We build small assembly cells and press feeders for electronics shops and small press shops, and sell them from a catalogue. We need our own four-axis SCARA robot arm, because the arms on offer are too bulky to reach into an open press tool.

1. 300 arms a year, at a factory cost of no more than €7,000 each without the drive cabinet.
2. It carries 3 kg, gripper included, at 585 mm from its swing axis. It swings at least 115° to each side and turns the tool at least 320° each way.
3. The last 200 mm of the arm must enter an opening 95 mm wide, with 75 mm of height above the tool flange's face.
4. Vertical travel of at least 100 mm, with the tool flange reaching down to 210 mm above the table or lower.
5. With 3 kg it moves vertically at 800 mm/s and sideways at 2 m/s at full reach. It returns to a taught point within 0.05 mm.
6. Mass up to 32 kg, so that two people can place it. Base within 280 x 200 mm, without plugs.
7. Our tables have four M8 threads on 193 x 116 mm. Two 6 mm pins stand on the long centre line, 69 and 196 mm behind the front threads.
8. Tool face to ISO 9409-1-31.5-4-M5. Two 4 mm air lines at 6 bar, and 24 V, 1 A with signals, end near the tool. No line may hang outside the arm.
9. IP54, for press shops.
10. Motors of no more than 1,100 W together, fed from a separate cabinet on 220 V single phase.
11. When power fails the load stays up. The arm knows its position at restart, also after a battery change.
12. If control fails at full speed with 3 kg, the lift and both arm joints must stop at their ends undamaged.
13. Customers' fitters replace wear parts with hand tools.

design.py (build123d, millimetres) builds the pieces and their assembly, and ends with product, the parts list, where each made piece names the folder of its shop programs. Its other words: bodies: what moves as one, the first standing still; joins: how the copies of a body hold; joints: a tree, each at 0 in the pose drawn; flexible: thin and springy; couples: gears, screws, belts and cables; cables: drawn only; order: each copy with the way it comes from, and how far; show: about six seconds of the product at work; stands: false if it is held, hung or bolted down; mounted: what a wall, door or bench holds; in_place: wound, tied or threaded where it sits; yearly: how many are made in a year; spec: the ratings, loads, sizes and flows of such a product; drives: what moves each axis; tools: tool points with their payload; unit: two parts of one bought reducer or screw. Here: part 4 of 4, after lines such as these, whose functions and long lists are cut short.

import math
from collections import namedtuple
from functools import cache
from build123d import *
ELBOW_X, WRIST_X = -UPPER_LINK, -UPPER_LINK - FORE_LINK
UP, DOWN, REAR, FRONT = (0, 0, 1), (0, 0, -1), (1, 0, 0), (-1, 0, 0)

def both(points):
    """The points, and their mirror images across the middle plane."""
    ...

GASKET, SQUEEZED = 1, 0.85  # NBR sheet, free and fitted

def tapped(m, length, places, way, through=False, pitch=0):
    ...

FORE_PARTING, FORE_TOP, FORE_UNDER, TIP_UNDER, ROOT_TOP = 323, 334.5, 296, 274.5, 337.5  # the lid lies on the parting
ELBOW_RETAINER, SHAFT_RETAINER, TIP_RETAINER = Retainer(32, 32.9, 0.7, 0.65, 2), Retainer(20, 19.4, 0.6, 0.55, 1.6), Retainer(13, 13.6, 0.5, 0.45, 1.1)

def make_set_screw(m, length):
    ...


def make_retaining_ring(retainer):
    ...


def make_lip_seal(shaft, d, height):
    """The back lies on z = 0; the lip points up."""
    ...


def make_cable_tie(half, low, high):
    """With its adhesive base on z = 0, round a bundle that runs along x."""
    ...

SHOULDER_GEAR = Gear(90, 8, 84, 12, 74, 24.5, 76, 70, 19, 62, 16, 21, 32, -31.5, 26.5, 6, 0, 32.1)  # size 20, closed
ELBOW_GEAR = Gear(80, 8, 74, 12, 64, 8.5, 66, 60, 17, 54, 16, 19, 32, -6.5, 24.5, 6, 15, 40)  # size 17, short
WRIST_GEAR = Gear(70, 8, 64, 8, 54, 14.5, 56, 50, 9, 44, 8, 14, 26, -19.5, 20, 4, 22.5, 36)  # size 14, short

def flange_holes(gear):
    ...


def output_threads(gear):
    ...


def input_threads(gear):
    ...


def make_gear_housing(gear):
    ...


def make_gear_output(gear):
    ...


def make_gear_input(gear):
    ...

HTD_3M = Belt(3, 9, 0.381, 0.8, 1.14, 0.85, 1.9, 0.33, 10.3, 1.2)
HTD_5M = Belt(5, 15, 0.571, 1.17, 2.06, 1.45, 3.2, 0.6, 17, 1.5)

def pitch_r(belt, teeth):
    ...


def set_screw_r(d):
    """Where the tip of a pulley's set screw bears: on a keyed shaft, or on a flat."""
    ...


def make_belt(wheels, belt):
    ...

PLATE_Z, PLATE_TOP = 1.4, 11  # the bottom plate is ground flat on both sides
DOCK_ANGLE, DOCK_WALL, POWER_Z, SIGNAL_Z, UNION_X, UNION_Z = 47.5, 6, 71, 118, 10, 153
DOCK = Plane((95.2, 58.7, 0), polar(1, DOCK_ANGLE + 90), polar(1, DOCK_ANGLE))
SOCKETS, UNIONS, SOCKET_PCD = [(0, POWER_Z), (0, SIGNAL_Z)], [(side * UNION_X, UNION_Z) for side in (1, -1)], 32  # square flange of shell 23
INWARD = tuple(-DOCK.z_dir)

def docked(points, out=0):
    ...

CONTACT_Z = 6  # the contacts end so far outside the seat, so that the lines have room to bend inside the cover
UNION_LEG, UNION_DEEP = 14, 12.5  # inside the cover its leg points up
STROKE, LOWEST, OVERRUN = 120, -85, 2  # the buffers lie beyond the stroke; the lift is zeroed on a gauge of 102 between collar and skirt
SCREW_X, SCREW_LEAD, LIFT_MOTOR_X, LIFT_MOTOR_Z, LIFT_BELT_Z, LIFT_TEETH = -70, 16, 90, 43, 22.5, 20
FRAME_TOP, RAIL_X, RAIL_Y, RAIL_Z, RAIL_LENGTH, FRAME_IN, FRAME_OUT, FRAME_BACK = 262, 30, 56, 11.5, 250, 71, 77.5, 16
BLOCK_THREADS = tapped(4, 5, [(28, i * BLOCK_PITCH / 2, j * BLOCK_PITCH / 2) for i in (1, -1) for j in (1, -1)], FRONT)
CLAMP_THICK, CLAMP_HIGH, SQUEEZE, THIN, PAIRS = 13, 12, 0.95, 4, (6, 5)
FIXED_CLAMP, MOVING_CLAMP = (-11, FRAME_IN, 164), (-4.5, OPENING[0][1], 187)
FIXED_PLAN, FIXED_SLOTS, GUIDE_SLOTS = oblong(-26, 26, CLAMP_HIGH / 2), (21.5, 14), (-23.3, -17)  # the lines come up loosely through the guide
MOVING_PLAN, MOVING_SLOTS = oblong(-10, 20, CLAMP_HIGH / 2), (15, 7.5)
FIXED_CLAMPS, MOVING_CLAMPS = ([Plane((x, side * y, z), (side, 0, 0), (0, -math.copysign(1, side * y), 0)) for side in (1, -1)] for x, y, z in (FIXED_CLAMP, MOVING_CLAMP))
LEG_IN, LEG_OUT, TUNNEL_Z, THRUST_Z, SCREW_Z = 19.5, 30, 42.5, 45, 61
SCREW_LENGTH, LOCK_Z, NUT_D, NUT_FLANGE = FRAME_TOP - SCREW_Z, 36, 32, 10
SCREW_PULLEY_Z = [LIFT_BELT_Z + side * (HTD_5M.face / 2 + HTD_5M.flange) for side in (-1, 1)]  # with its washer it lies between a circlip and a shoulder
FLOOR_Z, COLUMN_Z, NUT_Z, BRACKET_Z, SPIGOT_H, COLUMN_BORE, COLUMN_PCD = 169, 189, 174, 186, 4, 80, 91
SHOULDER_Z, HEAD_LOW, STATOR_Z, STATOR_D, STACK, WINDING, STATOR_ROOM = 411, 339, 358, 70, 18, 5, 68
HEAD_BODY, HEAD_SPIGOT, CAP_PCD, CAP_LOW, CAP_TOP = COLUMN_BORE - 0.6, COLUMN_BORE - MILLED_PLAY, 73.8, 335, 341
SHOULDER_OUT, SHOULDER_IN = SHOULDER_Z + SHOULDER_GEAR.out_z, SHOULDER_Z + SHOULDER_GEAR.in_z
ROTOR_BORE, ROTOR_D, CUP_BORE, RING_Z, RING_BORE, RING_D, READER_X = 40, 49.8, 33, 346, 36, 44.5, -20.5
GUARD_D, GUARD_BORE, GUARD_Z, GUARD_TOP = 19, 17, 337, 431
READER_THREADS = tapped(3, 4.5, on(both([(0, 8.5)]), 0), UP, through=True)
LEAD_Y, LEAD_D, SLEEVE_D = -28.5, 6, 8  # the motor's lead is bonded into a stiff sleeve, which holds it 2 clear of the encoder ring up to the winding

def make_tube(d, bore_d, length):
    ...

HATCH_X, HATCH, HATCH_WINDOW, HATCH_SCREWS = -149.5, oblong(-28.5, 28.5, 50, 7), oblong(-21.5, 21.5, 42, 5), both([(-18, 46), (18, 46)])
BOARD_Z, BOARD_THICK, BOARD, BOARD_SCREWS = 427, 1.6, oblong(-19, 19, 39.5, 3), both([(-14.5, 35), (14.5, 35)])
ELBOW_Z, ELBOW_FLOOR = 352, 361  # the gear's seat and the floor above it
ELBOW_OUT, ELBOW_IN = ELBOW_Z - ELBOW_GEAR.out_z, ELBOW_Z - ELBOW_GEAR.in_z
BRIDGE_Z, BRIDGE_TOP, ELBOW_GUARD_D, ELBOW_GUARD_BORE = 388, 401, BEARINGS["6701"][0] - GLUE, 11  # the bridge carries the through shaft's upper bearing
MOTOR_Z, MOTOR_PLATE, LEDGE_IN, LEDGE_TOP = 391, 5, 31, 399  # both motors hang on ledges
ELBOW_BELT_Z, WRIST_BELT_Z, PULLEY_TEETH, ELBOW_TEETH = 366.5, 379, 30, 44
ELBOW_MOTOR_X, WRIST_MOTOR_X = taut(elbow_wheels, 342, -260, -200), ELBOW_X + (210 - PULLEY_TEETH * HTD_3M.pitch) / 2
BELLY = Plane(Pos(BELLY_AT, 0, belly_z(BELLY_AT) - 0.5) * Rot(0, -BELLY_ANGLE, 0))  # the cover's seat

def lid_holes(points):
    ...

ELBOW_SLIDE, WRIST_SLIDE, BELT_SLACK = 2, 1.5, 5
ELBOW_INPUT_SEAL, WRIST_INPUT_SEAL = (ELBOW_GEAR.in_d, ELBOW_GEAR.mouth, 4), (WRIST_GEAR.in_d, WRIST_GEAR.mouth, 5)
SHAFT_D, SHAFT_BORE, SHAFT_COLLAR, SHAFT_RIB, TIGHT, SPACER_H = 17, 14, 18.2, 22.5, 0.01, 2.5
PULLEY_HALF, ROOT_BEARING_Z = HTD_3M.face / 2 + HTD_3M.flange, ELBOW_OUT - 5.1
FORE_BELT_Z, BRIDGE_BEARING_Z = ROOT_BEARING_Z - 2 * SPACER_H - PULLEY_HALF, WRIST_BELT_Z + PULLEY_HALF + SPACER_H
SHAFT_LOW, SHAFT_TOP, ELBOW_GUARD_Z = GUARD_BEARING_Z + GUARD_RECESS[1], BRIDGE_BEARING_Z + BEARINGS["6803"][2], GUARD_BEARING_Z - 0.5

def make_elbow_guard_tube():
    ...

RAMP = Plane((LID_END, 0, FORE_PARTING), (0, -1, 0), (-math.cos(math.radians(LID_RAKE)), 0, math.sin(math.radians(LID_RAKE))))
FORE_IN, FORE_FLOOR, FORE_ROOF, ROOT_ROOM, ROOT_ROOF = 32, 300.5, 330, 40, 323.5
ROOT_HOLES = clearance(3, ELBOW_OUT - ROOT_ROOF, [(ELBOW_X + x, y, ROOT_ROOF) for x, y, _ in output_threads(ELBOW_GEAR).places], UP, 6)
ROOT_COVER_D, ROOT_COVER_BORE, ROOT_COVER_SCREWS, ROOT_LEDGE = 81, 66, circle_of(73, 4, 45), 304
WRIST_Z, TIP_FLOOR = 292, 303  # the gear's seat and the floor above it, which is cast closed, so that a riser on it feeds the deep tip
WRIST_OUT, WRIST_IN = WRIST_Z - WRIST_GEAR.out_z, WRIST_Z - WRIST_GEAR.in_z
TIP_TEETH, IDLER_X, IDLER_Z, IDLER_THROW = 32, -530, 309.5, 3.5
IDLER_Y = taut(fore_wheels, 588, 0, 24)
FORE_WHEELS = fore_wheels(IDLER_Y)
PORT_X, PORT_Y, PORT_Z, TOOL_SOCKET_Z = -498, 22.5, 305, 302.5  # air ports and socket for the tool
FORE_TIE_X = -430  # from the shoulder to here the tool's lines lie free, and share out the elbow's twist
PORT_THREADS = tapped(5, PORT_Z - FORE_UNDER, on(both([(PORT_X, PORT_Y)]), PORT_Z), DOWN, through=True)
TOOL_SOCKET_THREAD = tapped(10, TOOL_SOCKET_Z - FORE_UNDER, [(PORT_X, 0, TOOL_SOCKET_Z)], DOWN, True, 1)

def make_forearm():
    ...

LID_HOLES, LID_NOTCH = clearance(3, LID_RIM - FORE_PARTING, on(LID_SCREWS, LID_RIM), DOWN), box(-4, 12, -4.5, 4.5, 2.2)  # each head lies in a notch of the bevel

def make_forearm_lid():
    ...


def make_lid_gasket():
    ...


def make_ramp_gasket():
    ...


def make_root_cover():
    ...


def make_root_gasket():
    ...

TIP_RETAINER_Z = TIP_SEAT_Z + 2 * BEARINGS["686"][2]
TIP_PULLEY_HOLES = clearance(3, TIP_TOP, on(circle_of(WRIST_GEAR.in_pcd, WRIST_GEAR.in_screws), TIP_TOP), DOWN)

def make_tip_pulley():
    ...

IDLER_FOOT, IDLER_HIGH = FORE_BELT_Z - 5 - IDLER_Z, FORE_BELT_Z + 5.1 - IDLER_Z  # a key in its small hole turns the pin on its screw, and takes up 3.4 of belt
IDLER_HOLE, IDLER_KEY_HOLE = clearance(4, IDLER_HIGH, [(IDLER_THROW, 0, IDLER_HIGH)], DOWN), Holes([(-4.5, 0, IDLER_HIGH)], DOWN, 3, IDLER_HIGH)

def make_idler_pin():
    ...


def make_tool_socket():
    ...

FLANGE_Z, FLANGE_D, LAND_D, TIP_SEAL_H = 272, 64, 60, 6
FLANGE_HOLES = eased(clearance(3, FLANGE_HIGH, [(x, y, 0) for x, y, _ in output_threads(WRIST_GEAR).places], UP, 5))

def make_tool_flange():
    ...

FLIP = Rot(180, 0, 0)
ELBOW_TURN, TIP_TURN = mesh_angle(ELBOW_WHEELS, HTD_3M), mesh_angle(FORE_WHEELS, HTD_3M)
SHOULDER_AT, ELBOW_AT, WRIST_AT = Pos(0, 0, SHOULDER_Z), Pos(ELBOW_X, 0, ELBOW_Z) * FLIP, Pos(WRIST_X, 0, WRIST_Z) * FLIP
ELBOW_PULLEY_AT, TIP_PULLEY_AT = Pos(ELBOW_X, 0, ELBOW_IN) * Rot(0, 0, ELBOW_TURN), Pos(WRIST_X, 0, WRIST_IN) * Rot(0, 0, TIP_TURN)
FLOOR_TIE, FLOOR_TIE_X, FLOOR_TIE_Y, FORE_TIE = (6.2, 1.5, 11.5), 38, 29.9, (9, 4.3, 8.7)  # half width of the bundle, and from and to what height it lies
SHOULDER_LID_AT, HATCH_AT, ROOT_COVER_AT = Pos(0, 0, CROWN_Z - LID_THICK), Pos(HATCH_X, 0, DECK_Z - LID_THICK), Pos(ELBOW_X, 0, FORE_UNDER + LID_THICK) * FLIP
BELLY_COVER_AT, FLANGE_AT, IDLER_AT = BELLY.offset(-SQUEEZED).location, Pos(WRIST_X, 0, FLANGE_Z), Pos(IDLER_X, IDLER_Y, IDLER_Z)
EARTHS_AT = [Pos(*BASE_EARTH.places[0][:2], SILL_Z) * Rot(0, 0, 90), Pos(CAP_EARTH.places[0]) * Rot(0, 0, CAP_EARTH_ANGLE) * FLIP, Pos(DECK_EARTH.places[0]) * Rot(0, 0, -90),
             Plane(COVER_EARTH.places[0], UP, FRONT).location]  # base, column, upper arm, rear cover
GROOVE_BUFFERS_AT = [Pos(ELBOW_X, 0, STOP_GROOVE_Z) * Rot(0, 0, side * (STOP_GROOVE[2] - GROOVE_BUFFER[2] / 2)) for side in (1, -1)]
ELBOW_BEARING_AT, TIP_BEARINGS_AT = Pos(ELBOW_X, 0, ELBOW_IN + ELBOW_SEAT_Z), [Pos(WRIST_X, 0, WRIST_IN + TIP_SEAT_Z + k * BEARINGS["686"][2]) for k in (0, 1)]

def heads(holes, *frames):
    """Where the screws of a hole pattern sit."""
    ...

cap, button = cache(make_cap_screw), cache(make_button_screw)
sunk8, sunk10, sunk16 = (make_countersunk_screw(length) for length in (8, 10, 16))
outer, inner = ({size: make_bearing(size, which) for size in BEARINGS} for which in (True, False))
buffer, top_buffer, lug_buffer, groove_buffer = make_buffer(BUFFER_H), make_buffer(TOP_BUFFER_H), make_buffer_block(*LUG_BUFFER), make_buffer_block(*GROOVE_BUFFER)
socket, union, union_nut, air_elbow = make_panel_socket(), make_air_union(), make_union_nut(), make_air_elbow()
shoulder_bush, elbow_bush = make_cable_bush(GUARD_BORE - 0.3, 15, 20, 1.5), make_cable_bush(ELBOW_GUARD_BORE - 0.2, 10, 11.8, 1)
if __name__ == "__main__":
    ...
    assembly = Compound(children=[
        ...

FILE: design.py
        Pos(ELBOW_X, 0, ELBOW_GUARD_Z) * make_elbow_guard_tube(),  # Elbow guard tube-1
        *[at * elbow_bush for at in (Pos(ELBOW_X, 0, ELBOW_GUARD_Z) * FLIP, Pos(ELBOW_X, 0, BRIDGE_TOP))],  # Elbow cable bush
        Location() * make_forearm(),  # Forearm-1
        *[at * cap(3, 12) for at in heads(ROOT_HOLES)],  # Forearm screw
        *[at * groove_buffer for at in GROOVE_BUFFERS_AT],  # Elbow buffer
        Plane((ELBOW_X + ROOT_ROOM + 5, 0, FORE_BELT_Z), z_dir=REAR).location * make_set_screw(5, 5),  # Key port plug, thread lock-1
        ROOT_COVER_AT * make_root_cover(),  # Root cover-1
        ROOT_COVER_AT * Pos(0, 0, -SQUEEZED) * make_root_gasket(),  # Root gasket-1
        *[at * sunk8 for at in heads(lid_holes(ROOT_COVER_SCREWS), ROOT_COVER_AT)],  # Root cover screw
        Location() * make_forearm_lid(),  # Forearm lid-1
        Pos(0, 0, FORE_PARTING) * make_lid_gasket(),  # Lid gasket-1
        RAMP.location * make_ramp_gasket(),  # Ramp gasket-1
        *[at * cap(3, 10) for at in heads(LID_HOLES)],  # Forearm lid screw
        Pos(0, 0, FORE_BELT_Z) * make_belt(FORE_WHEELS, HTD_3M),  # Forearm belt-1
        IDLER_AT * make_idler_pin(),  # Idler pin-1
        *[at * make_tube(12, 4.3, 1) for at in heads(IDLER_HOLE, IDLER_AT)],  # Idler washer
        *[at * Pos(0, 0, 1) * cap(4, 20) for at in heads(IDLER_HOLE, IDLER_AT)],  # Idler screw, thread lock
        *[IDLER_AT * Pos(0, 0, IDLER_FOOT + z) * outer["6803"] for z in (0, 5)],  # Idler bearing outer ring
        *[IDLER_AT * Pos(0, 0, IDLER_FOOT + z) * inner["6803"] for z in (0, 5)],  # Idler bearing inner ring
        *[Pos(at) * air_elbow for at in PORT_THREADS.places],  # Air elbow
        Pos(TOOL_SOCKET_THREAD.places[0]) * make_tool_socket(),  # Tool socket-1
        Pos(FORE_TIE_X, 0, FORE_FLOOR) * make_cable_tie(*FORE_TIE),  # Forearm cable tie-1
        WRIST_AT * make_gear_housing(WRIST_GEAR),  # Wrist reducer housing-1
        WRIST_AT * make_gear_output(WRIST_GEAR),  # Wrist reducer output-1
        WRIST_AT * Rot(0, 0, -TIP_TURN) * make_gear_input(WRIST_GEAR),  # Wrist reducer input-1
        *[at * cap(3, 14) for at in heads(flange_holes(WRIST_GEAR), WRIST_AT)],  # Wrist reducer screw
        Pos(WRIST_X, 0, WRIST_Z + WRIST_GEAR.deep) * FLIP * make_lip_seal(*WRIST_INPUT_SEAL),  # Wrist input seal-1
        TIP_PULLEY_AT * make_tip_pulley(),  # Tip pulley-1
        *[at * cap(3, 20) for at in heads(TIP_PULLEY_HOLES, TIP_PULLEY_AT)],  # Tip pulley screw, thread lock
        *[at * outer["686"] for at in TIP_BEARINGS_AT],  # Tip bearing outer ring
        *[at * inner["686"] for at in TIP_BEARINGS_AT],  # Tip bearing inner ring
        TIP_PULLEY_AT * Pos(0, 0, TIP_RETAINER_Z) * make_retaining_ring(TIP_RETAINER),  # Tip retaining ring-1
        Pos(WRIST_X, 0, TIP_UNDER) * make_lip_seal(LAND_D, WRIST_GEAR.d, TIP_SEAL_H),  # Flange seal-1
        FLANGE_AT * make_tool_flange(),  # Tool flange-1
        *[at * cap(3, 12) for at in heads(FLANGE_HOLES, FLANGE_AT)],  # Tool flange screw
        TIP_PULLEY_AT * Pos(0, 0, TIP_RETAINER_Z) * make_tube(7, 3.2, 0.5),  # Post washer-1
        TIP_PULLEY_AT * Pos(0, 0, TIP_RETAINER_Z + 0.5) * cap(3, 6),  # Post screw, thread lock-1
    ])


# ---------------------------------------------------------------- Product

WHITE, BLUE, BRIGHT, BLACK, RUBBER = "white paint", "#0f4fa3 paint", "bright steel", "blackened steel", "black rubber"
CAST, BAR, SHEET, MILD, NBR = "aluminium A356", "aluminium 6061-T6", "aluminium 5052-H32", "mild steel S235", "rubber NBR"
MADE = {
    "Base housing": (CAST, WHITE), "Rear cover": (CAST, WHITE), "Upper arm": (CAST, WHITE), "Belly cover": (CAST, WHITE), "Forearm": (CAST, WHITE), "Carriage": (CAST, "aluminium"),
    "Forearm lid": (BAR, BLUE), "Shoulder lid": (SHEET, WHITE), "Hatch": (SHEET, WHITE), "Root cover": (SHEET, WHITE), "Vent hood": ("PA12", WHITE), "Collar": (BAR, "aluminium"),
    "Column": ("steel C45", "chrome"), "Tool flange": ("stainless steel 303", "stainless steel"), "Stop dog": ("alloy steel 42CrMo4", BLACK),
    **dict.fromkeys(("Lift frame", "Belt guard"), ("aluminium 6063-T6", "aluminium")), **dict.fromkeys(("Cable clamp", "Frame clamp"), ("acetal (POM)", "black plastic")),
    "Lead sleeve": ("phenolic laminate", "brown plastic"),
    **dict.fromkeys(("Top plate", "Screw block", "Motor stand", "Column head", "Encoder cap"), (BAR, "aluminium")),
    **dict.fromkeys(("Elbow pulley", "Tip pulley"), ("steel C45", BLACK)), "Spacer": (BAR, "aluminium"),
    **dict.fromkeys(("Bottom plate", "Bearing cap", "Elbow motor plate", "Wrist motor plate"), (MILD, "zinc steel")),
    **dict.fromkeys(("Rotor shaft", "Through shaft", "Idler pin"), ("steel C45", BLACK)),
    **dict.fromkeys(("Shoulder guard tube", "Elbow guard tube"), ("stainless steel 304", "stainless steel")),
    **dict.fromkeys(("Cover gasket", "Collar gasket", "Shoulder gasket", "Hatch gasket", "Belly gasket", "Root gasket", "Lid gasket", "Ramp gasket"), (NBR, RUBBER)),
    **dict.fromkeys(("Sill strip", "Eave strip"), ("foam", "black foam")), "Filter mat": ("felt", "white felt"), "Battery board": ("FR4", "green"),
    "Partition": ("galvanised steel DX51D", "zinc steel"), "Plate plug": (NBR, RUBBER)}
SCREWS = {  # size and count; those of covers and cable clamps also go in with thread lock, which seals the holes that go through
    "Rear cover screw": ("ISO4762 M4x14", 4), "Vent hood screw": ("ISO4762 M3x10", 4), "Socket screw": ("ISO4762 M3x8", 8), "Collar screw": ("ISO4762 M4x12", 4), "Housing screw": ("ISO4762 M6x16", 4),
    "Earth screw": ("ISO4762 M4x6", 4), "Belt guard screw": ("ISO4762 M3x8", 2), "Frame clamp screw": ("ISO10642 M3x16", 4), "Key port plug, thread lock": ("ISO4026 M5x5", 1),
    "Frame screw": ("ISO4762 M6x16", 4), "Rail screw": ("ISO4762 M4x20", 8), "Clamp screw": ("ISO4762 M3x35", 4), "Top plate screw": ("ISO4762 M6x16", 4), "Screw block screw": ("ISO4762 M5x16", 4),
    "Bearing cap screw": ("ISO10642 M3x10", 4), "Motor stand screw": ("ISO4762 M6x20", 2), "Lift motor screw": ("ISO4762 M5x14", 4), "Set screw, thread lock": ("ISO4026 M3x4", 6),
    "Rail block screw": ("ISO7380 M4x10", 16), "Ball nut screw": ("ISO4762 M4x20", 4), "Column screw": ("ISO4762 M6x30", 8), "Column head screw, thread lock": ("ISO4762 M5x12", 6),
    "Rotor shaft screw, thread lock": ("ISO4762 M3x8", 6), "Encoder cap screw": ("ISO4762 M3x10", 4), "Reader screw": ("ISO4762 M3x10", 2), "Shoulder reducer screw": ("ISO4762 M3x16", 12),
    "Upper arm screw": ("ISO4762 M3x12", 16), "Shoulder lid screw": ("ISO10642 M3x10", 4), "Hatch screw": ("ISO10642 M3x10", 4), "Board screw": ("ISO4762 M3x8", 4),
    "Belly cover screw": ("ISO10642 M3x10", 6), "Elbow motor screw": ("ISO4762 M5x14", 4), "Elbow plate screw": ("ISO4762 M4x12", 4), "Wrist motor screw": ("ISO4762 M4x10", 2),
    "Wrist plate screw": ("ISO4762 M4x12", 4), "Elbow reducer screw": ("ISO4762 M3x20", 12), "Partition screw": ("ISO4762 M4x10", 2), "Elbow pulley screw, thread lock": ("ISO7380 M3x6", 6),
    "Forearm screw": ("ISO4762 M3x12", 16), "Root cover screw": ("ISO10642 M3x8", 4), "Forearm lid screw": ("ISO4762 M3x10", 5), "Idler screw, thread lock": ("ISO4762 M4x20", 1),
    "Wrist reducer screw": ("ISO4762 M3x14", 8), "Tip pulley screw, thread lock": ("ISO4762 M3x20", 4), "Tool flange screw": ("ISO4762 M3x12", 8), "Post screw, thread lock": ("ISO4762 M3x6", 1)}
COUNT = {**{name: count for name, (_, count) in SCREWS.items()}, "Rail block": 4, "Earth terminal": 4, "Dowel": 4,
         **dict.fromkeys(("Floor cable tie", "Cable clamp", "Frame clamp", "Lift buffer", "Upper lift buffer", "Circlip", "Motor stand washer", "Cover gasket", "Air union", "Air union nut", "Air elbow", "Rail",
                          "Shoulder buffer", "Elbow buffer", "Shoulder cable bush", "Elbow cable bush", "Idler bearing outer ring", "Idler bearing inner ring", "Tip bearing outer ring",
                          "Tip bearing inner ring", "Thrust bearing inner ring"), 2)}


def copies(*names):
    """All copies of the pieces named; a name with its number stands for that copy."""
    return [copy for name in names for copy in ([name] if "-" in name else [f"{name}-{k + 1}" for k in range(COUNT.get(name, 1))])]


def threads(holes):
    return [{"male": False, "d": holes.thread, "pitch": holes.pitch, "from": list(p), "to": list(Vector(p) + Vector(holes.way) * holes.length)} for p in holes.places]


def stud(d, pitch, z0, z1, male=True):
    return [{"male": male, "d": d, "pitch": pitch, "from": [0, 0, z0], "to": [0, 0, z1]}]


def bought(name, material, finish, grams, screw_threads=None):
    return {"bought": name, "material": material, "finish": finish, "grams": grams, **({"threads": screw_threads} if screw_threads else {})}


def servo(joint, name, grams, shaft):
    return {f"{joint} motor": bought(name, "aluminium", "black paint", grams - shaft), f"{joint} motor shaft": bought(name, "steel", BRIGHT, shaft)}


def reducer(joint, gear, kind, ratio, torque, grams):
    name = f"strain wave reducer, {kind}, {ratio} to 1, {torque} N m, bore {gear.bore}, with crossed roller bearing"
    return {f"{joint} reducer housing": bought(name, "alloy steel", "grey steel", grams[0]), f"{joint} reducer output": bought(name, "bearing steel", BRIGHT, grams[1], threads(output_threads(gear))),
            f"{joint} reducer input": bought(name, "alloy steel", BRIGHT, grams[2], threads(input_threads(gear)))}


def retaining_ring(retainer, grams):
    kind = "bore" if retainer.groove > retainer.seat else "shaft"
    return bought(f"light spiral retaining ring for a {kind} of {retainer.seat}", "spring steel", BLACK, grams) | {"flexible": True}


def pulley(belt, teeth, d, grams, more=""):
    hole = tapped(3, pitch_r(belt, teeth) - belt.land - set_screw_r(d), [(set_screw_r(d), 0, 0)], REAR)
    return bought(f"hubless flanged timing pulley HTD {belt.pitch}M, {teeth} teeth, for {belt.width} mm belt, bored {d}{more}", "aluminium", "aluminium", grams, threads(hole))


def belt_piece(belt, length, grams):
    return {**bought(f"timing belt HTD {belt.pitch}M, {belt.width} wide, endless, {length} long", "rubber", RUBBER, grams), "flexible": True}


def put(names, way, travel=40):
    return {"put": copies(*([names] if isinstance(names, str) else names)), "from": list(way), "travel": travel}


def first(*names):
    return {"put": copies(*names)}


def group(name, steps, way, travel=80):
    """A group that is built aside, and how it goes in: from one side, or along a path."""
    return [{"group": name, "steps": steps}, {"put": [f"@{name}"], **({"path": way} if isinstance(way, list) else {"from": list(way), "travel": travel})}]


def rings(name, k=1):
    return [f"{name} outer ring-{k}", f"{name} inner ring-{k}"]


def reducer_parts(joint):
    return [f"{joint} reducer {part}" for part in ("housing", "output", "input")]


def looped(belt):
    return {"put": copies(belt), "in_place": "threaded"}  # an endless belt is bent and slipped over its pulleys before it is tightened


def hinge(name, on_body, x, y=0, z=0, span=None, moves=None):
    return {"name": name, "type": "hinge", "on": on_body, "moves": moves or name, "at": [x, y, z], "axis": list(UP), **({"range": [-span, span]} if span else {})}


def cable(d, finish, *legs):
    """Legs are a body and the corners of the way on it; a corner becomes a bend of 3.1 diameters' radius, or of the radius that follows its place."""
    corners = [(body, Vector(p[:3]), p[3] if len(p) > 3 else 3.1 * d) for body, points in legs for p in points]
    through = [(*corners[0][:2], corners[1][1] - corners[0][1])]
    for (_, back, _), (body, here, radius), (_, ahead, _) in zip(corners, corners[1:], corners[2:]):
        come, go = (here - back).normalized(), (ahead - here).normalized()
        half = math.radians(come.get_angle(go)) / 2
        run, rise = radius * math.tan(half), radius * (1 / math.cos(half) - 1)
        bend = [(here - come * run, come), *[(here + (go - come).normalized() * rise, come + go)] * (half > 0.4), (here + go * run, go)] if half > 0.01 else [(here, go)]
        through += [(body, at, way) for at, way in bend if (at - through[-1][1]).length > 0.5]
    through.append((*corners[-1][:2], corners[-1][1] - corners[-2][1]))
    return {"d": d, "finish": finish, "through": [[body, [round(v, 2) for v in at], [round(v, 3) for v in way.normalized()]] for body, at, way in through]}


def half_turn(here, there, z, way):
    """The corners of a half circle between two upright legs, which begins at z and bulges up (1) or down (-1)."""
    radius = math.dist(here, there) / 2
    return [(*at, z + way * radius, radius) for at in (here, there)]


def from_socket(x, z, deep, *bends):
    """A service loop: out of a socket's back, along its axis, and on round bends behind the partition. With these the cover draws off 110."""
    return [*docked([(x, z)], CONTACT_Z), *docked([(x, z)], -deep), *bends]


def from_union(x, top, *bends):
    """A service loop that rises from a union's leg."""
    return [*docked([(x, UNION_Z + UNION_LEG - 2), (x, top)], -UNION_DEEP), *bends]


ARCH_Z, LOOP_Z = FIXED_CLAMP[2] + 30, MOVING_CLAMP[2] - CLAMP_HIGH / 2 - 1 + LOWEST / 2  # where the fixed arch and the hanging loop begin
FLOOR_LANES = ((-3, 3), (-4, 0))  # in the ties beside the belt guard: the two cables, and the two 4 mm lines on them
FORE_LANE = FORE_FLOOR + sum(FORE_TIE[1:]) / 2


def up_the_column(side, pair, thin, lead, foot, leave):
    """From the rear cover down to its foot and along the floor, up the frame's wall and over into its clamp, through the hanging loop, and up into the column."""
    d = PAIRS[pair]
    deep, floor = (SQUEEZE * (d + THIN / 2), PLATE_TOP + FLOOR_TIE[2] - THIN / 2) if thin else (SQUEEZE * d / 2, PLATE_TOP + FLOOR_TIE[1] + d / 2)
    guide, fixed, moving = (tuple(clamps[side < 0].from_local_coords((slots[pair], 0, deep)))[:2]
                            for clamps, slots in ((FIXED_CLAMPS, GUIDE_SLOTS), (FIXED_CLAMPS, FIXED_SLOTS), (MOVING_CLAMPS, MOVING_SLOTS)))
    y = side * (FLOOR_TIE_Y + FLOOR_LANES[thin][pair if side > 0 else 1 - pair])
    along = [(*foot, floor), (50, y, floor), (guide[0], y, floor), (*guide, 45 + 4 * thin)]
    down, up = half_turn(fixed, moving, LOOP_Z, -1)
    return [("base", [*lead, *along, *half_turn(guide, fixed, ARCH_Z, 1), down]), ("carriage", [up, (*moving, leave)])]


def over_the_shoulder(x, y, *onward):
    """Up the guard tube, in which the cables twist, and forward over the deck."""
    z = 449.5 if x > 0 else 443.8
    return [("carriage", [(x, y, 310), (x, y, GUARD_Z)]), ("upper arm", [(x, y, z), (-62, y, z), *onward])]


def down_the_elbow(x, y, z, *onward):
    return [("upper arm", [(ELBOW_X + x, y, z), (ELBOW_X + x, y, BRIDGE_Z)]), ("forearm", [(ELBOW_X + x, y, 297.5), (ELBOW_X - 35, 3.1 * y, FORE_LANE + 1), *onward])]


def air_line(side, top, bends, foot, leave):
    """From its union to the port on this side of the forearm."""
    return cable(4, "blue plastic", *up_the_column(-side, 0, True, from_union(side * UNION_X, top, *bends), foot, leave),
                 *over_the_shoulder(-2.8, side * 4.2, (-110, side * 18, 414.5), (-150, side * 22, 414.5), (-190, side * 46, 414.5), (-302, side * 46, 414.5)),
                 *down_the_elbow(1.2, side * 2.1, 414.5, (FORE_TIE_X - 6, side * 6.5, FORE_LANE), (-458, side * PORT_Y, FORE_LANE), (-476, side * PORT_Y, PORT_Z + 8.5), (PORT_X + 16, side * PORT_Y, PORT_Z + 8.5)))


PLUG_Z, TRUNK_PLUG, BRANCH_PLUG, BRANCH_Y = BOARD_Z + 4.5, HATCH_X + 14, HATCH_X - 12, 20
WRIST_PLUG = WRIST_MOTOR_X - 23.5
BASE_TAG, CAP_TAG, DECK_TAG = (tuple((at * Pos(7, 0, 11)).position) for at in EARTHS_AT[:3])  # where the wires enter the earth terminals
COVER_TAG, LIFT_PLUGS = tuple((EARTHS_AT[3] * Pos(8.5, 0, 9)).position), both([(LIFT_MOTOR_X - 4, 11, LIFT_MOTOR_Z + 127)])
product = {
    "name": "Four-axis SCARA robot arm with lifting column",
    "yearly": 300,
    "pieces": {
        **{name: {"folder": name.lower().replace(" ", "_"), "material": material, "finish": finish} for name, (material, finish) in MADE.items()},
        **{name: {"bought": size} for name, (size, _) in SCREWS.items()},
        "Dowel": {"bought": "ISO2338 4x14"}, "Motor stand washer": {"bought": "ISO7089 M6"}, "Post washer": {"bought": "ISO7089 M3"},
        "Idler washer": bought("large washer ISO7093 M4, 4.3 x 12 x 1", "steel", "zinc steel", 0.8),
        **{f"{name} bearing {which} ring": {"bought": f"BEARING {size}"} for name, size in (("Top", 6000), ("Idler", 6803)) for which in ("outer", "inner")},
        # the bearings with pressed rings have more than normal radial clearance, which their fits take up
        **{f"Shaft bearing {which} ring": bought("thin deep groove ball bearing 6803 ZZ, clearance C3, 17 x 26 x 5", "bearing steel", BRIGHT, grams) for which, grams in (("outer", 5.5), ("inner", 2.5))},
        **{f"Elbow pulley bearing {which} ring": bought("thin deep groove ball bearing 6804 ZZ, clearance C4, 20 x 32 x 7", "bearing steel", BRIGHT, grams) for which, grams in (("outer", 12), ("inner", 6))},
        **{f"Tip bearing {which} ring": bought("miniature deep groove ball bearing 686 ZZ, clearance MC5, 6 x 13 x 5", "bearing steel", BRIGHT, grams) for which, grams in (("outer", 1.9), ("inner", 0.8))},
        **{f"Thrust bearing {which} ring": bought("angular contact ball bearing 7001, 12 x 28 x 8, for a pair back to back", "bearing steel", BRIGHT, grams) for which, grams in (("outer", 15), ("inner", 7))},
        **{f"Guard bearing {which} ring": bought("thin deep groove ball bearing 6701 ZZ, 12 x 18 x 4", "bearing steel", BRIGHT, grams) for which, grams in (("outer", 2.1), ("inner", 1))},
        "Elbow retaining ring": retaining_ring(ELBOW_RETAINER, 1), "Shaft retaining ring": retaining_ring(SHAFT_RETAINER, 0.45), "Tip retaining ring": retaining_ring(TIP_RETAINER, 0.15),
        "Pulley washer": bought("shim washer 10.2 x 35 x 1.5", "steel", "zinc steel", 10),
        **servo("Lift", "AC servo motor 400 W, 1.27 N m, 3000 rpm, 230 V, frame 60, with absolute encoder and 24 V spring brake 1.5 N m", 1450, 60),
        **servo("Elbow", "AC servo motor 200 W, 0.64 N m, 6000 rpm top, 230 V, frame 60, with absolute encoder", 780, 60),
        **servo("Wrist", "AC servo motor 100 W, 0.32 N m, 6000 rpm top, 230 V, frame 40, with absolute encoder", 400, 18),
        **{f"Shoulder motor {part}": bought("frameless torque motor 70 x 18, bore 40, 1.25 N m, 3000 rpm, 230 V", material, finish, grams)
           for part, material, finish, grams in (("stator", "silicon steel and copper", "copper", 270), ("rotor", "steel ring with neodymium magnets", "nickel", 112))},
        "Encoder ring": bought("absolute magnetic encoder ring and reader 44.5, bore 36, 19 bit, multi-turn", "steel", "grey steel", 17),
        "Encoder reader": bought("absolute magnetic encoder ring and reader 44.5, bore 36, 19 bit, multi-turn", "plastic", "black plastic", 4, threads(READER_THREADS)),
        **reducer("Shoulder", SHOULDER_GEAR, "closed hollow unit 20 with input bearings", 80, 34, (930, 300, 150)),
        **reducer("Elbow", ELBOW_GEAR, "short open hollow unit 17", 50, 16, (305, 210, 55)), **reducer("Wrist", WRIST_GEAR, "short open hollow unit 14", 50, 5.4, (205, 150, 55)),
        "Ball screw": bought("ball screw and nut 16 x 16, thread 201 long, 7.1 kN", "bearing steel", BRIGHT, 330, stud(12, 1, SCREW_PULLEY_Z[1] - SCREW_Z, THRUST_Z - SCREW_Z)),
        "Ball nut": bought("ball screw and nut 16 x 16, thread 201 long, 7.1 kN", "bearing steel", "grey steel", 228),
        "Lock nut": bought("bearing lock nut M12x1, with locking insert", "steel", BLACK, 12, stud(12, 1, 0, THRUST_Z - LOCK_Z, False)),
        "Key": bought("parallel key 3 x 3 x 16, DIN 6885 form A", "steel C45", BRIGHT, 1.1),
        "Circlip": bought("external circlip DIN471 10", "spring steel", BLACK, 0.4) | {"flexible": True},
        "Rail": bought("profile rail and carriage 15, standard, 250 long, 10.9 kN", "bearing steel", "ground steel", 365),
        "Rail block": bought("profile rail and carriage 15, standard, 250 long, 10.9 kN", "bearing steel", "ground steel", 180, threads(BLOCK_THREADS)),
        "Screw pulley": pulley(HTD_5M, LIFT_TEETH, 10, 29, ", with one flange"), "Lift motor pulley": pulley(HTD_5M, LIFT_TEETH, 14, 27), "Elbow motor pulley": pulley(HTD_3M, PULLEY_TEETH, 14, 15),
        "Wrist motor pulley": pulley(HTD_3M, PULLEY_TEETH, 8, 19), "Shaft pulley": pulley(HTD_3M, PULLEY_TEETH, SHAFT_D, 13, " F7, counterbored 18 x 4.2"),
        "Lift belt": belt_piece(HTD_5M, 420, 24), "Elbow belt": belt_piece(HTD_3M, 342, 7), "Wrist belt": belt_piece(HTD_3M, 210, 4), "Forearm belt": belt_piece(HTD_3M, 588, 12),
        "Column wiper": bought("wiper ring 102 x 110 x 6, NBR", NBR, RUBBER, 6), "Shoulder seal": bought("rotary shaft seal 108 x 119 x 8, NBR", NBR, RUBBER, 17),  # these two and the elbow's are turned to size by their supplier
        "Flange seal": bought("rotary shaft seal 60 x 70 x 6, NBR", NBR, RUBBER, 8), "Elbow seal": bought("axial lip seal 84 x 90 x 3.5, NBR", NBR, RUBBER, 3),

        **{f"{joint} input seal": bought(f"rotary shaft seal {shaft} x {d} x {height}, NBR, without spring", NBR, RUBBER, grams)
           for joint, (shaft, d, height), grams in (("Elbow", ELBOW_INPUT_SEAL, 3), ("Wrist", WRIST_INPUT_SEAL, 4))},
        "Lift buffer": bought("urethane buffer 12 x 16, 90 Shore A, with M4 stud", "TPU", "amber rubber", 3, stud(4, 0.7, 0, -6)),
        "Upper lift buffer": bought("urethane buffer 12 x 9, 90 Shore A, with M4 stud", "TPU", "amber rubber", 2, stud(4, 0.7, 0, -6)),
        "Shoulder buffer": bought("urethane buffer block 8 x 12 x 30, 60 Shore D", "TPU", "amber rubber", 3.4), "Elbow buffer": bought("urethane buffer block 8 x 9.5 x 18, 60 Shore D", "TPU", "amber rubber", 1.6),
        "Plate seal": bought("round sealing cord 2 mm, NBR, joined to a ring", NBR, RUBBER, 2.5),
        "Power socket": bought("circular power connector, shell 23, 17 pins, 250 V, 9 A, panel socket with sealed square flange", "zinc", "nickel", 60),
        "Signal socket": bought("circular connector M23, 19 pins, 60 V, 2 A, panel socket with sealed square flange", "zinc", "nickel", 60),
        "Tool socket": bought("circular connector M8, 8 pins, 30 V, 1.5 A, angled panel socket", "brass", "nickel", 9, stud(10, 1, 0, FORE_UNDER - TOOL_SOCKET_Z)),
        "Air union": bought("push-in bulkhead elbow M12x1, 4 mm tube, 10 bar", "brass", "nickel", 18, stud(12, 1, 6, -DOCK_WALL)),
        "Air union nut": bought("sealing bulkhead nut M12x1", "brass", "nickel", 2, stud(12, 1, 0, 4, False)),
        "Air elbow": bought("miniature push-in air elbow M5, for 4 mm tube, 10 bar", "brass", "nickel", 5, stud(5, 0.8, 0, -4)),
        "Shoulder cable bush": bought("flanged nylon cable bush, bore 15, for a hole of 17", "PA6", "white plastic", 0.4),
        "Elbow cable bush": bought("flanged nylon cable bush, bore 10, for a hole of 11", "PA6", "white plastic", 0.1),
        **{f"{link} cable tie": bought("cable tie 2.5 wide, with adhesive base", "PA6", "black plastic", 0.8) for link in ("Floor", "Arm", "Forearm")},
        "Earth terminal": bought("ring terminal M4, bent, for 1.5 to 4 mm2", "copper", "tin", 1),
    },
    "bodies": {
        "base": copies("Base housing"),
        "screw": copies("Ball screw", "Key", "Lock nut", "Screw pulley", "Pulley washer", "Set screw, thread lock-1", "Thrust bearing inner ring", "Top bearing inner ring", "Circlip"),
        "lift motor": copies("Lift motor shaft", "Lift motor pulley", "Set screw, thread lock-2"),
        "carriage": copies("Carriage", "Rail block", "Rail block screw", "Ball nut", "Ball nut screw", "Cable clamp", "Clamp screw", "Column", "Column screw", "Column head",
                           "Column head screw, thread lock", "Shoulder motor stator", "Encoder cap", "Encoder cap screw", "Lead sleeve", "Encoder reader", "Reader screw", "Shoulder guard tube",
                           "Shoulder cable bush", "Earth terminal-2", "Earth screw-2", "Shoulder reducer housing", "Shoulder reducer screw"),
        "shoulder rotor": copies("Shoulder reducer input", "Rotor shaft", "Rotor shaft screw, thread lock", "Shoulder motor rotor", "Encoder ring"),
        "upper arm": copies("Upper arm", "Upper arm screw", "Shoulder reducer output", "Shoulder seal", "Shoulder buffer", "Arm cable tie", "Earth terminal-3", "Earth screw-3", "Elbow cable bush",
                            "Shoulder lid", "Shoulder gasket", "Shoulder lid screw", "Hatch", "Hatch gasket", "Hatch screw", "Battery board", "Board screw", "Belly cover", "Belly gasket",
                            "Belly cover screw", "Elbow motor", "Elbow motor plate", "Elbow motor screw", "Elbow plate screw", "Wrist motor", "Wrist motor plate", "Wrist motor screw",
                            "Wrist plate screw", "Elbow belt", "Wrist belt", "Elbow reducer housing", "Elbow reducer screw", "Stop dog", "Elbow input seal", "Elbow seal", "Shaft bearing outer ring-1",
                            "Elbow guard tube", "Guard bearing inner ring"),
        "elbow input": copies("Elbow reducer input", "Elbow pulley", "Elbow pulley screw, thread lock", "Elbow pulley bearing outer ring", "Elbow retaining ring"),
        "elbow motor": copies("Elbow motor shaft", "Elbow motor pulley", "Set screw, thread lock-3"),
        "wrist motor": copies("Wrist motor shaft", "Wrist motor pulley", "Set screw, thread lock-4"),
        "forearm": copies("Forearm", "Forearm screw", "Elbow reducer output", "Elbow buffer", "Key port plug, thread lock", "Shaft bearing outer ring-2", "Root cover", "Root gasket",
                          "Root cover screw", "Forearm lid", "Lid gasket", "Ramp gasket", "Forearm lid screw", "Forearm belt", "Forearm cable tie", "Idler pin", "Idler washer",
                          "Idler screw, thread lock", "Idler bearing inner ring", "Air elbow", "Tool socket", "Wrist reducer housing", "Wrist reducer screw", "Wrist input seal", "Flange seal"),
        "through shaft": copies("Through shaft", *[f"{name}-{k}" for name in ("Shaft pulley", "Spacer", "Shaft bearing inner ring") for k in (1, 2)], "Set screw, thread lock-5", "Set screw, thread lock-6",
                                "Spacer-3", "Elbow pulley bearing inner ring", "Shaft retaining ring", "Guard bearing outer ring"),
        "idler": copies("Idler bearing outer ring"),
        "wrist input": copies("Wrist reducer input", "Tip pulley", "Tip pulley screw, thread lock", "Tip bearing outer ring", "Tip retaining ring"),
        "flange": copies("Tool flange", "Tool flange screw", "Wrist reducer output", "Tip bearing inner ring", "Post washer", "Post screw, thread lock"),
    },
    "joins": [  # between metals the glue is a retaining compound, which heat undoes; strips and tie bases are self-adhesive
        *[[copy, f"{host}-1", "press"] for name, host in (("Dowel", "Bottom plate"), ("Plate plug", "Bottom plate"), ("Plate seal", "Bottom plate"),
                                                          ("Elbow pulley bearing outer ring", "Elbow pulley"), ("Tip bearing outer ring", "Tip pulley")) for copy in copies(name)],
        *[[f"{a}-1", f"{b}-1", "press"] for a, b in (("Column wiper", "Collar"), ("Shoulder seal", "Upper arm"), ("Flange seal", "Forearm"), ("Elbow input seal", "Elbow reducer housing"),
                                                     ("Wrist input seal", "Wrist reducer housing"))],
        *[[copy, "Through shaft-1", "press"] for copy in copies("Shaft bearing inner ring-1", "Shaft bearing inner ring-2", "Elbow pulley bearing inner ring")],
        *[[f"{a}-1", f"{b}-1", "glue"] for a, b in (("Shoulder motor stator", "Column head"), ("Shoulder motor rotor", "Rotor shaft"), ("Encoder ring", "Rotor shaft"), ("Shoulder guard tube", "Encoder cap"),
                                                    ("Lead sleeve", "Encoder cap"), ("Elbow guard tube", "Upper arm"), ("Sill strip", "Base housing"), ("Eave strip", "Base housing"), ("Ramp gasket", "Forearm"),
                                                    ("Elbow seal", "Upper arm"), ("Arm cable tie", "Upper arm"), ("Forearm cable tie", "Forearm"))],
        *[[copy, f"{host}-1", "glue"] for name, host in (("Shoulder buffer", "Upper arm"), ("Elbow buffer", "Forearm"), ("Elbow cable bush", "Elbow guard tube"), ("Floor cable tie", "Bottom plate")) for copy in copies(name)],
        ["Shoulder cable bush-1", "Encoder cap-1", "glue"], ["Shoulder cable bush-2", "Shoulder guard tube-1", "glue"], ["Guard bearing outer ring-1", "Shaft pulley-2", "glue"],
    ],
    "joints": [
        {"name": "lift", "type": "slide", "on": "base", "moves": "carriage", "at": [RAIL_X, RAIL_Y, FLOOR_Z], "axis": list(UP), "range": [LOWEST, LOWEST + STROKE]},
        hinge("shoulder", "carriage", 0, z=SHOULDER_OUT, span=130, moves="upper arm"),
        hinge("elbow", "upper arm", ELBOW_X, z=ELBOW_OUT, span=140, moves="forearm"),
        hinge("wrist", "forearm", WRIST_X, z=WRIST_OUT, span=360, moves="flange"),
        hinge("screw", "base", SCREW_X, z=SCREW_Z), hinge("lift motor", "base", LIFT_MOTOR_X, z=LIFT_MOTOR_Z), hinge("shoulder rotor", "carriage", 0, z=SHOULDER_Z),
        hinge("elbow input", "upper arm", ELBOW_X, z=ELBOW_Z), hinge("elbow motor", "upper arm", ELBOW_MOTOR_X, z=MOTOR_Z), hinge("wrist motor", "upper arm", WRIST_MOTOR_X, z=MOTOR_Z),
        hinge("through shaft", "forearm", ELBOW_X, z=ROOT_BEARING_Z), hinge("idler", "forearm", IDLER_X, IDLER_Y, FORE_BELT_Z), hinge("wrist input", "forearm", WRIST_X, z=WRIST_Z),
    ],
    "couples": [
        {"follows": "screw", "drive": "lift", "ratio": -360 / SCREW_LEAD, "between": ["Ball screw-1", "Ball nut-1"], "unit": True},
        *[{"follows": follower, "drive": joint.lower(), "ratio": -ratio, "between": copies(f"{joint} reducer input", f"{joint} reducer output"), "unit": True}
          for follower, joint, ratio in (("shoulder rotor", "Shoulder", 80), ("elbow input", "Elbow", 50), ("wrist input", "Wrist", 50))],
        {"follows": "lift motor", "drive": "screw", "between": ["Lift motor pulley-1", "Screw pulley-1"], "belt": "Lift belt-1"},
        {"follows": "elbow motor", "drive": "elbow input", "between": ["Elbow motor pulley-1", "Elbow pulley-1"], "belt": "Elbow belt-1"},
        {"follows": "through shaft", "drive": "wrist input", "between": ["Shaft pulley-2", "Tip pulley-1"], "belt": "Forearm belt-1"},
        {"follows": "wrist motor", "drive": "through shaft", "between": ["Wrist motor pulley-1", "Shaft pulley-1"], "belt": "Wrist belt-1"},  # the motor also turns with the elbow, one to one
        {"follows": "idler", "drive": "wrist input", "between": ["Idler bearing outer ring-1", "Tip pulley-1"], "belt": "Forearm belt-1", "crossed": True},
    ],
    "drives": [
        {"joint": "lift", "by": ["Lift motor-1", "Lift motor shaft-1"], "rated": 440, "peak": 1300, "speed": 800, "brake": True},
        {"joint": "shoulder", "by": ["Shoulder motor stator-1", "Shoulder motor rotor-1"], "rated": 34, "peak": 74, "speed": 225},
        {"joint": "elbow", "by": ["Elbow motor-1", "Elbow motor shaft-1"], "rated": 16, "peak": 34, "speed": 400},
        {"joint": "wrist", "by": ["Wrist motor-1", "Wrist motor shaft-1"], "rated": 5.4, "peak": 18, "speed": 600, "with": "elbow"},
    ],
    "tools": [{"on": "Tool flange-1", "at": [WRIST_X, 0, FLANGE_Z], "payload_kg": 3}],
    # The drives, the 24 V supply and the two-channel stop circuit, which cuts all four drives and drops the brake, are in a cabinet on 220 V single phase.
    #   A drive that is cut shorts its motor, which brakes it. The mains fuse is there too, and each drive guards its motor against overload.
    # Power socket: three phases at 230 V from each drive (lift 2.8 A, 8.4 A peak; shoulder 2.6 A, 7.8 A peak; elbow 1.5 A, 4.5 A peak; wrist 1 A, 3 A peak), each by its own cable;
    #   24 V, 0.3 A from the lift drive's brake output, in the lift motor's cable; protective earth to a stud each in the base, the rear cover, the column and the upper arm, and in each motor cable.
    #   The forearm holds nothing above 24 V.
    # Signal socket: 5 V, 0.6 A from the drives and one serial pair for each encoder; the lift and shoulder encoders have their own cables, and the trunk takes the rest to the battery board.
    #   The board's 3.6 V cell keeps the turn counts of all four encoders, at 0.1 mA; it reaches the first two by the trunk and the socket. The tool cable carries 24 V, 1 A and six inputs and outputs.
    #   The lines are of a continuous-flex kind. They are drawn through the joints with their contacts crimped on, before the motors go in; the contacts then click into the plugs' housings,
    #   and the arm's motors are plugged in below the belly window.
    "cables": [
        cable(6, "orange rubber", ("base", [*from_socket(-3, POWER_Z + 1.5, 29, (106, 32, 224), (*LIFT_PLUGS[1][:2], 194)), LIFT_PLUGS[1]])),  # lift motor and brake
        cable(5, "green rubber", ("base", [*from_socket(-3, SIGNAL_Z + 3.5, 13, (82, 41, 231), (*LIFT_PLUGS[0][:2], 218)), LIFT_PLUGS[0]])),  # lift encoder
        cable(2.5, "yellow rubber", ("base", [*from_socket(-5.5, POWER_Z - 3, 28, (113, 33, 166), (*BASE_TAG[:2], 163)), BASE_TAG])),  # earth to the base
        cable(2.5, "yellow rubber", ("base", [BASE_TAG, (113, -36, 119), (*COVER_TAG[:2], 144), COVER_TAG])),  # and on to the rear cover
        cable(4, "yellow rubber", *up_the_column(-1, 1, True, from_socket(4, POWER_Z + 5.5, 12, (88, 27, 186), (108, -39, 159)), (75, -32), 225), ("carriage", [(*CAP_TAG[:2], 265), CAP_TAG])),  # earth to the column
        cable(2.5, "yellow rubber", ("carriage", [CAP_TAG, (CAP_TAG[0] + 5, CAP_TAG[1] - 2, 302), (6.5, 0, 302), (6, 0, GUARD_Z)]), ("upper arm", [(6, 0, 457), (*DECK_TAG[:2], 457), DECK_TAG])),  # and on to the upper arm
        cable(6, "orange rubber", *up_the_column(1, 0, False, from_socket(0.5, POWER_Z - 5.5, 18, (71, 42, 96), (139, 35, 140)), (78, 34), 280),
              ("carriage", [(0, LEAD_Y, 310), (0, LEAD_Y, STATOR_Z - WINDING)])),  # shoulder motor
        cable(5, "green rubber", *up_the_column(-1, 1, False, from_socket(-5.5, SIGNAL_Z - 1.5, 9, (103, 19, 178), (113, -35, 159)), (85, -33), 250),
              ("carriage", [(READER_X, 0, 310), (READER_X, 0, CAP_TOP)])),  # shoulder encoder
        cable(5, "orange rubber", *up_the_column(1, 1, False, from_socket(5.5, POWER_Z - 2, 16, (62, 81, 134), (103, 37, 98)), (80, 41), 270),
              *over_the_shoulder(2.8, -2.9, (-112, -7, 415), (-165, -3, 415), (ELBOW_MOTOR_X + 39, 0, MOTOR_Z + 28))),  # elbow motor
        cable(4, "orange rubber", *up_the_column(1, 1, True, from_socket(-0.5, POWER_Z + 6, 24, (80, 54, 110), (110, 28, 126)), (72, 47), 205),
              *over_the_shoulder(-2.8, 0, (-104, 12, 409.5), (-160, 14, 409.5), (-190, 37, 408), (WRIST_PLUG, 37, 408), (WRIST_PLUG, 7, 408))),  # wrist motor
        cable(6, "green rubber", *up_the_column(-1, 0, False, from_socket(3, SIGNAL_Z, 14, (79, 24, 175), (80, -33, 176)), (83, -42), 270), ("carriage", [(2.8, 6, 295)]),
              *over_the_shoulder(2.8, 2.8, (-108, 0, PLUG_Z + 0.5), (TRUNK_PLUG, 0, PLUG_Z + 0.5))),  # signal trunk
        cable(4, "green rubber", ("upper arm", [(BRANCH_PLUG, 0, PLUG_Z), (BRANCH_PLUG - 7, 0, PLUG_Z), (ELBOW_MOTOR_X + 37, 0, MOTOR_Z + 55)])),  # elbow encoder
        cable(4, "green rubber", ("upper arm", [(BRANCH_PLUG, -BRANCH_Y, PLUG_Z), (-175, -BRANCH_Y, PLUG_Z), (-196, -38, 419.5), (WRIST_PLUG, -38, 419.5), (WRIST_PLUG, 0, 419.5), (WRIST_PLUG, 0, MOTOR_Z + 50)])),  # wrist encoder
        cable(4, "grey rubber", ("upper arm", [(BRANCH_PLUG, BRANCH_Y, PLUG_Z), (-175, BRANCH_Y, PLUG_Z), (-196, 38, 419.5), (ELBOW_X - 2.4, 38, 419.5)]),
              *down_the_elbow(-2.4, 0, 419.5, (FORE_TIE_X + 20, 0, FORE_LANE), (PORT_X + 6.5, 0, FORE_LANE))),  # tool signals
        air_line(1, 186, [(77, -40, 179)], (75, -39), 205), air_line(-1, 234, [(74, 27, 223)], (77, 41), 230),
    ],
    "order": [
        first("Bottom plate"), put("Dowel", UP), put("Lift buffer", UP), put("Belt guard", UP), put("Belt guard screw", UP),
        *group("frame", [first("Lift frame"), put("Rail", REAR), put("Rail screw", REAR), put(["Rail block-1", "Rail block-2"], UP, 180), put(["Rail block-3", "Rail block-4"], UP, 120)], UP),
        put("Frame screw", DOWN),
        *group("lift", [first("Screw block"), put(rings("Thrust bearing"), UP), put(rings("Thrust bearing", 2), UP), put("Bearing cap", UP), put("Bearing cap screw", UP), put(["Ball screw", "Ball nut"], UP, 80),
                        put("Lock nut", DOWN), put("Key", FRONT), put("Screw pulley", DOWN), put("Set screw, thread lock-1", REAR),
                        *group("carriage", [first("Carriage"), put("Column", UP), put("Column screw", DOWN)], UP, 180), put("Ball nut screw", DOWN)], UP, 270),
        put("Rail block screw", REAR), put("Screw block screw", DOWN),
        # the lines are laid now, and the clamps go over them; the carriage's are handed in under its web
        *[step for k, side in ((1, 1), (2, -1)) for step in (
            {"put": [f"Cable clamp-{k}"], "path": [[0, side * 12, 0], [0, 0, -75], [130, 0, 0]]}, put([f"Clamp screw-{2 * k - 1}", f"Clamp screw-{2 * k}"], (0, -side, 0), 65))],
        *[step for k, side in ((1, 1), (2, -1)) for step in (put(f"Frame clamp-{k}", UP, 120), put([f"Frame clamp screw-{2 * k - 1}", f"Frame clamp screw-{2 * k}"], (0, side, 0)))],
        {"put": copies("Floor cable tie"), "in_place": "tied"},
        *group("lift motor", [first("Motor stand"), put(["Lift motor", "Lift motor shaft"], UP), put("Lift motor screw", UP, 130), put("Lift motor pulley", DOWN), put("Set screw, thread lock-2", REAR)], REAR),
        # the belt goes in with the motor, on its pulley; its free end is pushed through the guard, down into the port and up over the screw's pulley, whose lower flange follows
        looped("Lift belt"), put("Pulley washer", DOWN), put("Circlip-2", DOWN), put("Motor stand washer", UP), put("Motor stand screw", UP), put("Plate plug", DOWN), put("Partition", UP, 280),
        *group("top plate", [first("Top plate"), put("Upper lift buffer", DOWN)], UP, 170),
        put(rings("Top bearing"), UP), put("Circlip-1", UP), put("Top plate screw", UP), put("Partition screw", REAR),
        *group("housing", [first("Collar"), put("Column wiper", DOWN), put("Collar gasket", DOWN), put("Base housing", DOWN), put("Collar screw", DOWN)], UP, 420),
        put("Housing screw", DOWN), put("Plate seal", DOWN), put("Earth terminal-1", UP), put("Earth screw-1", UP),
        *group("column head", [first("Column head"), put("Shoulder motor stator", UP, 80),
                               *group("encoder cap", [first("Encoder cap"), put("Shoulder guard tube", UP), put("Lead sleeve", DOWN), put("Encoder reader", UP), put("Reader screw", DOWN),
                                                      put("Shoulder cable bush-1", DOWN), put("Earth terminal-2", DOWN), put("Earth screw-2", DOWN)], DOWN, 110), put("Encoder cap screw", DOWN)], UP),
        put("Column head screw, thread lock", UP),
        *group("shoulder gear", [first(*reducer_parts("Shoulder")), put("Rotor shaft", DOWN), put("Rotor shaft screw, thread lock", DOWN), put("Shoulder motor rotor", DOWN), put("Encoder ring", DOWN)], UP, 100),
        put("Shoulder reducer screw", UP), put("Shoulder cable bush-2", UP),
        *group("arm", [
            first("Upper arm"), put("Shoulder buffer", DOWN), put("Shoulder seal", DOWN), put("Elbow seal", DOWN),
            looped("Wrist belt"), looped("Elbow belt"),  # both ring the through shaft: to change them, the forearm and the elbow gear come off from below
            *group("elbow gear", [
                first(*reducer_parts("Elbow")), put("Elbow input seal", UP), put("Elbow pulley", UP), put("Elbow pulley screw, thread lock", UP),
                *group("through shaft", [first("Through shaft"), put(rings("Elbow pulley bearing"), UP), put("Shaft retaining ring", UP)], UP), put("Elbow retaining ring", UP),
                put("Shaft pulley-1", UP), put("Set screw, thread lock-5", REAR), put("Spacer-1", UP), put(rings("Shaft bearing"), UP), put(rings("Shaft bearing", 2), DOWN)], DOWN),
            put("Stop dog", DOWN), put("Elbow reducer screw", DOWN),
            *group("wrist motor", [first("Wrist motor plate"), put(["Wrist motor", "Wrist motor shaft"], UP), put("Wrist motor screw", UP, 80), put("Wrist motor pulley", DOWN), put("Set screw, thread lock-4", REAR)],
                   [[-BELT_SLACK, 0, 0], [50, 0, 0], [0, 0, -130]]),
            put("Wrist plate screw", DOWN),
            *group("elbow motor", [first("Elbow motor plate"), put(["Elbow motor", "Elbow motor shaft"], UP), put("Elbow motor screw", UP, 80), put("Elbow motor pulley", DOWN), put("Set screw, thread lock-3", REAR)], DOWN, 130),
            put("Elbow plate screw", DOWN),
            *group("forearm", [
                first("Forearm"), put("Elbow buffer", UP), put("Air elbow", UP), put("Tool socket", UP),
                *group("wrist gear", [first("Tip pulley"), put(rings("Tip bearing"), UP), put(rings("Tip bearing", 2), UP), put("Tip retaining ring", UP),
                                      *group("sealed gear", [first(*reducer_parts("Wrist")), put("Wrist input seal", UP)], DOWN), put("Tip pulley screw, thread lock", UP)], DOWN),
                put("Wrist reducer screw", DOWN), put("Flange seal", DOWN), put("Tool flange", DOWN, 60), put("Tool flange screw", DOWN), put("Post washer", UP), put("Post screw, thread lock", UP)], DOWN),
            put("Forearm screw", DOWN), put("Spacer-2", DOWN), put("Spacer-3", DOWN),
            *group("lower pulley", [first("Shaft pulley-2"), put(rings("Guard bearing"), DOWN)], DOWN), put("Set screw, thread lock-6", REAR), put("Key port plug, thread lock", REAR),
            *group("elbow guard", [first("Elbow guard tube"), put("Elbow cable bush-1", DOWN), put("Elbow cable bush-2", UP)], DOWN, 115),  # it is bonded from above, while its bearing centres it
            looped("Forearm belt"),
            *group("idler", [first("Idler pin"), put(rings("Idler bearing"), UP), put(rings("Idler bearing", 2), UP)], UP, 40), put("Idler washer", UP), put("Idler screw, thread lock", UP)], UP),
        put("Upper arm screw", UP), put("Earth terminal-3", UP), put("Earth screw-3", UP), put("Battery board", UP), put("Board screw", UP),
        *[{"put": [f"{link} cable tie-1"], "in_place": "tied"} for link in ("Arm", "Forearm")],
        put("Root gasket", DOWN), put("Root cover", DOWN), put("Root cover screw", DOWN), put("Lid gasket", UP), put("Ramp gasket", UP), put("Forearm lid", UP), put("Forearm lid screw", UP),
        put("Belly gasket", -BELLY.z_dir), put("Belly cover", -BELLY.z_dir), put("Belly cover screw", -BELLY.z_dir),
        put("Hatch gasket", UP), put("Hatch", UP), put("Hatch screw", UP), put("Shoulder gasket", UP), put("Shoulder lid", UP), put("Shoulder lid screw", UP),
        put("Cover gasket", REAR, 90), put("Sill strip", REAR, 90), put("Eave strip", REAR, 90),
        *group("rear cover", [first("Rear cover"), put(["Power socket", "Signal socket"], DOCK.z_dir), put("Socket screw", DOCK.z_dir), put("Air union", INWARD, 25), put("Air union nut", DOCK.z_dir),
                              put("Earth terminal-4", FRONT), put("Earth screw-4", FRONT), put("Filter mat", REAR), put("Vent hood", REAR), put("Vent hood screw", REAR)], REAR, 90),
        put("Rear cover screw", REAR, 80),
    ],
    "show": [
        {"move": {"shoulder": 55, "elbow": -85, "wrist": 30, "lift": 20}, "seconds": 1.2},
        {"move": {"lift": -80}, "seconds": 0.6},
        {"move": {"lift": 30}, "seconds": 0.6},
        {"move": {"shoulder": -80, "elbow": 100, "wrist": -200}, "seconds": 1.6},
        {"move": {"lift": -70}, "seconds": 0.6},
        {"move": {"lift": 0}, "seconds": 0.5},
        {"move": {"shoulder": 0, "elbow": 0, "wrist": 0}, "seconds": 1.1},
    ],
    "stands": False,
    "mounted": ["Base housing-1"],  # by four M8 and two pins, on a flat steel table inside a guard
    "spec": {"grams": 28000, "volts": 230, "watts": 1100, "ip": 54, "mates": [["Tool flange-1", "PCD 31.5"]],
             "flows": [{"of": "air", "bar": 6, "in": list(at), "out": [PORT_X, side * PORT_Y, FORE_UNDER + 2], "bore": 2} for at, side in zip(docked(UNIONS, 7), (1, -1))]},
}
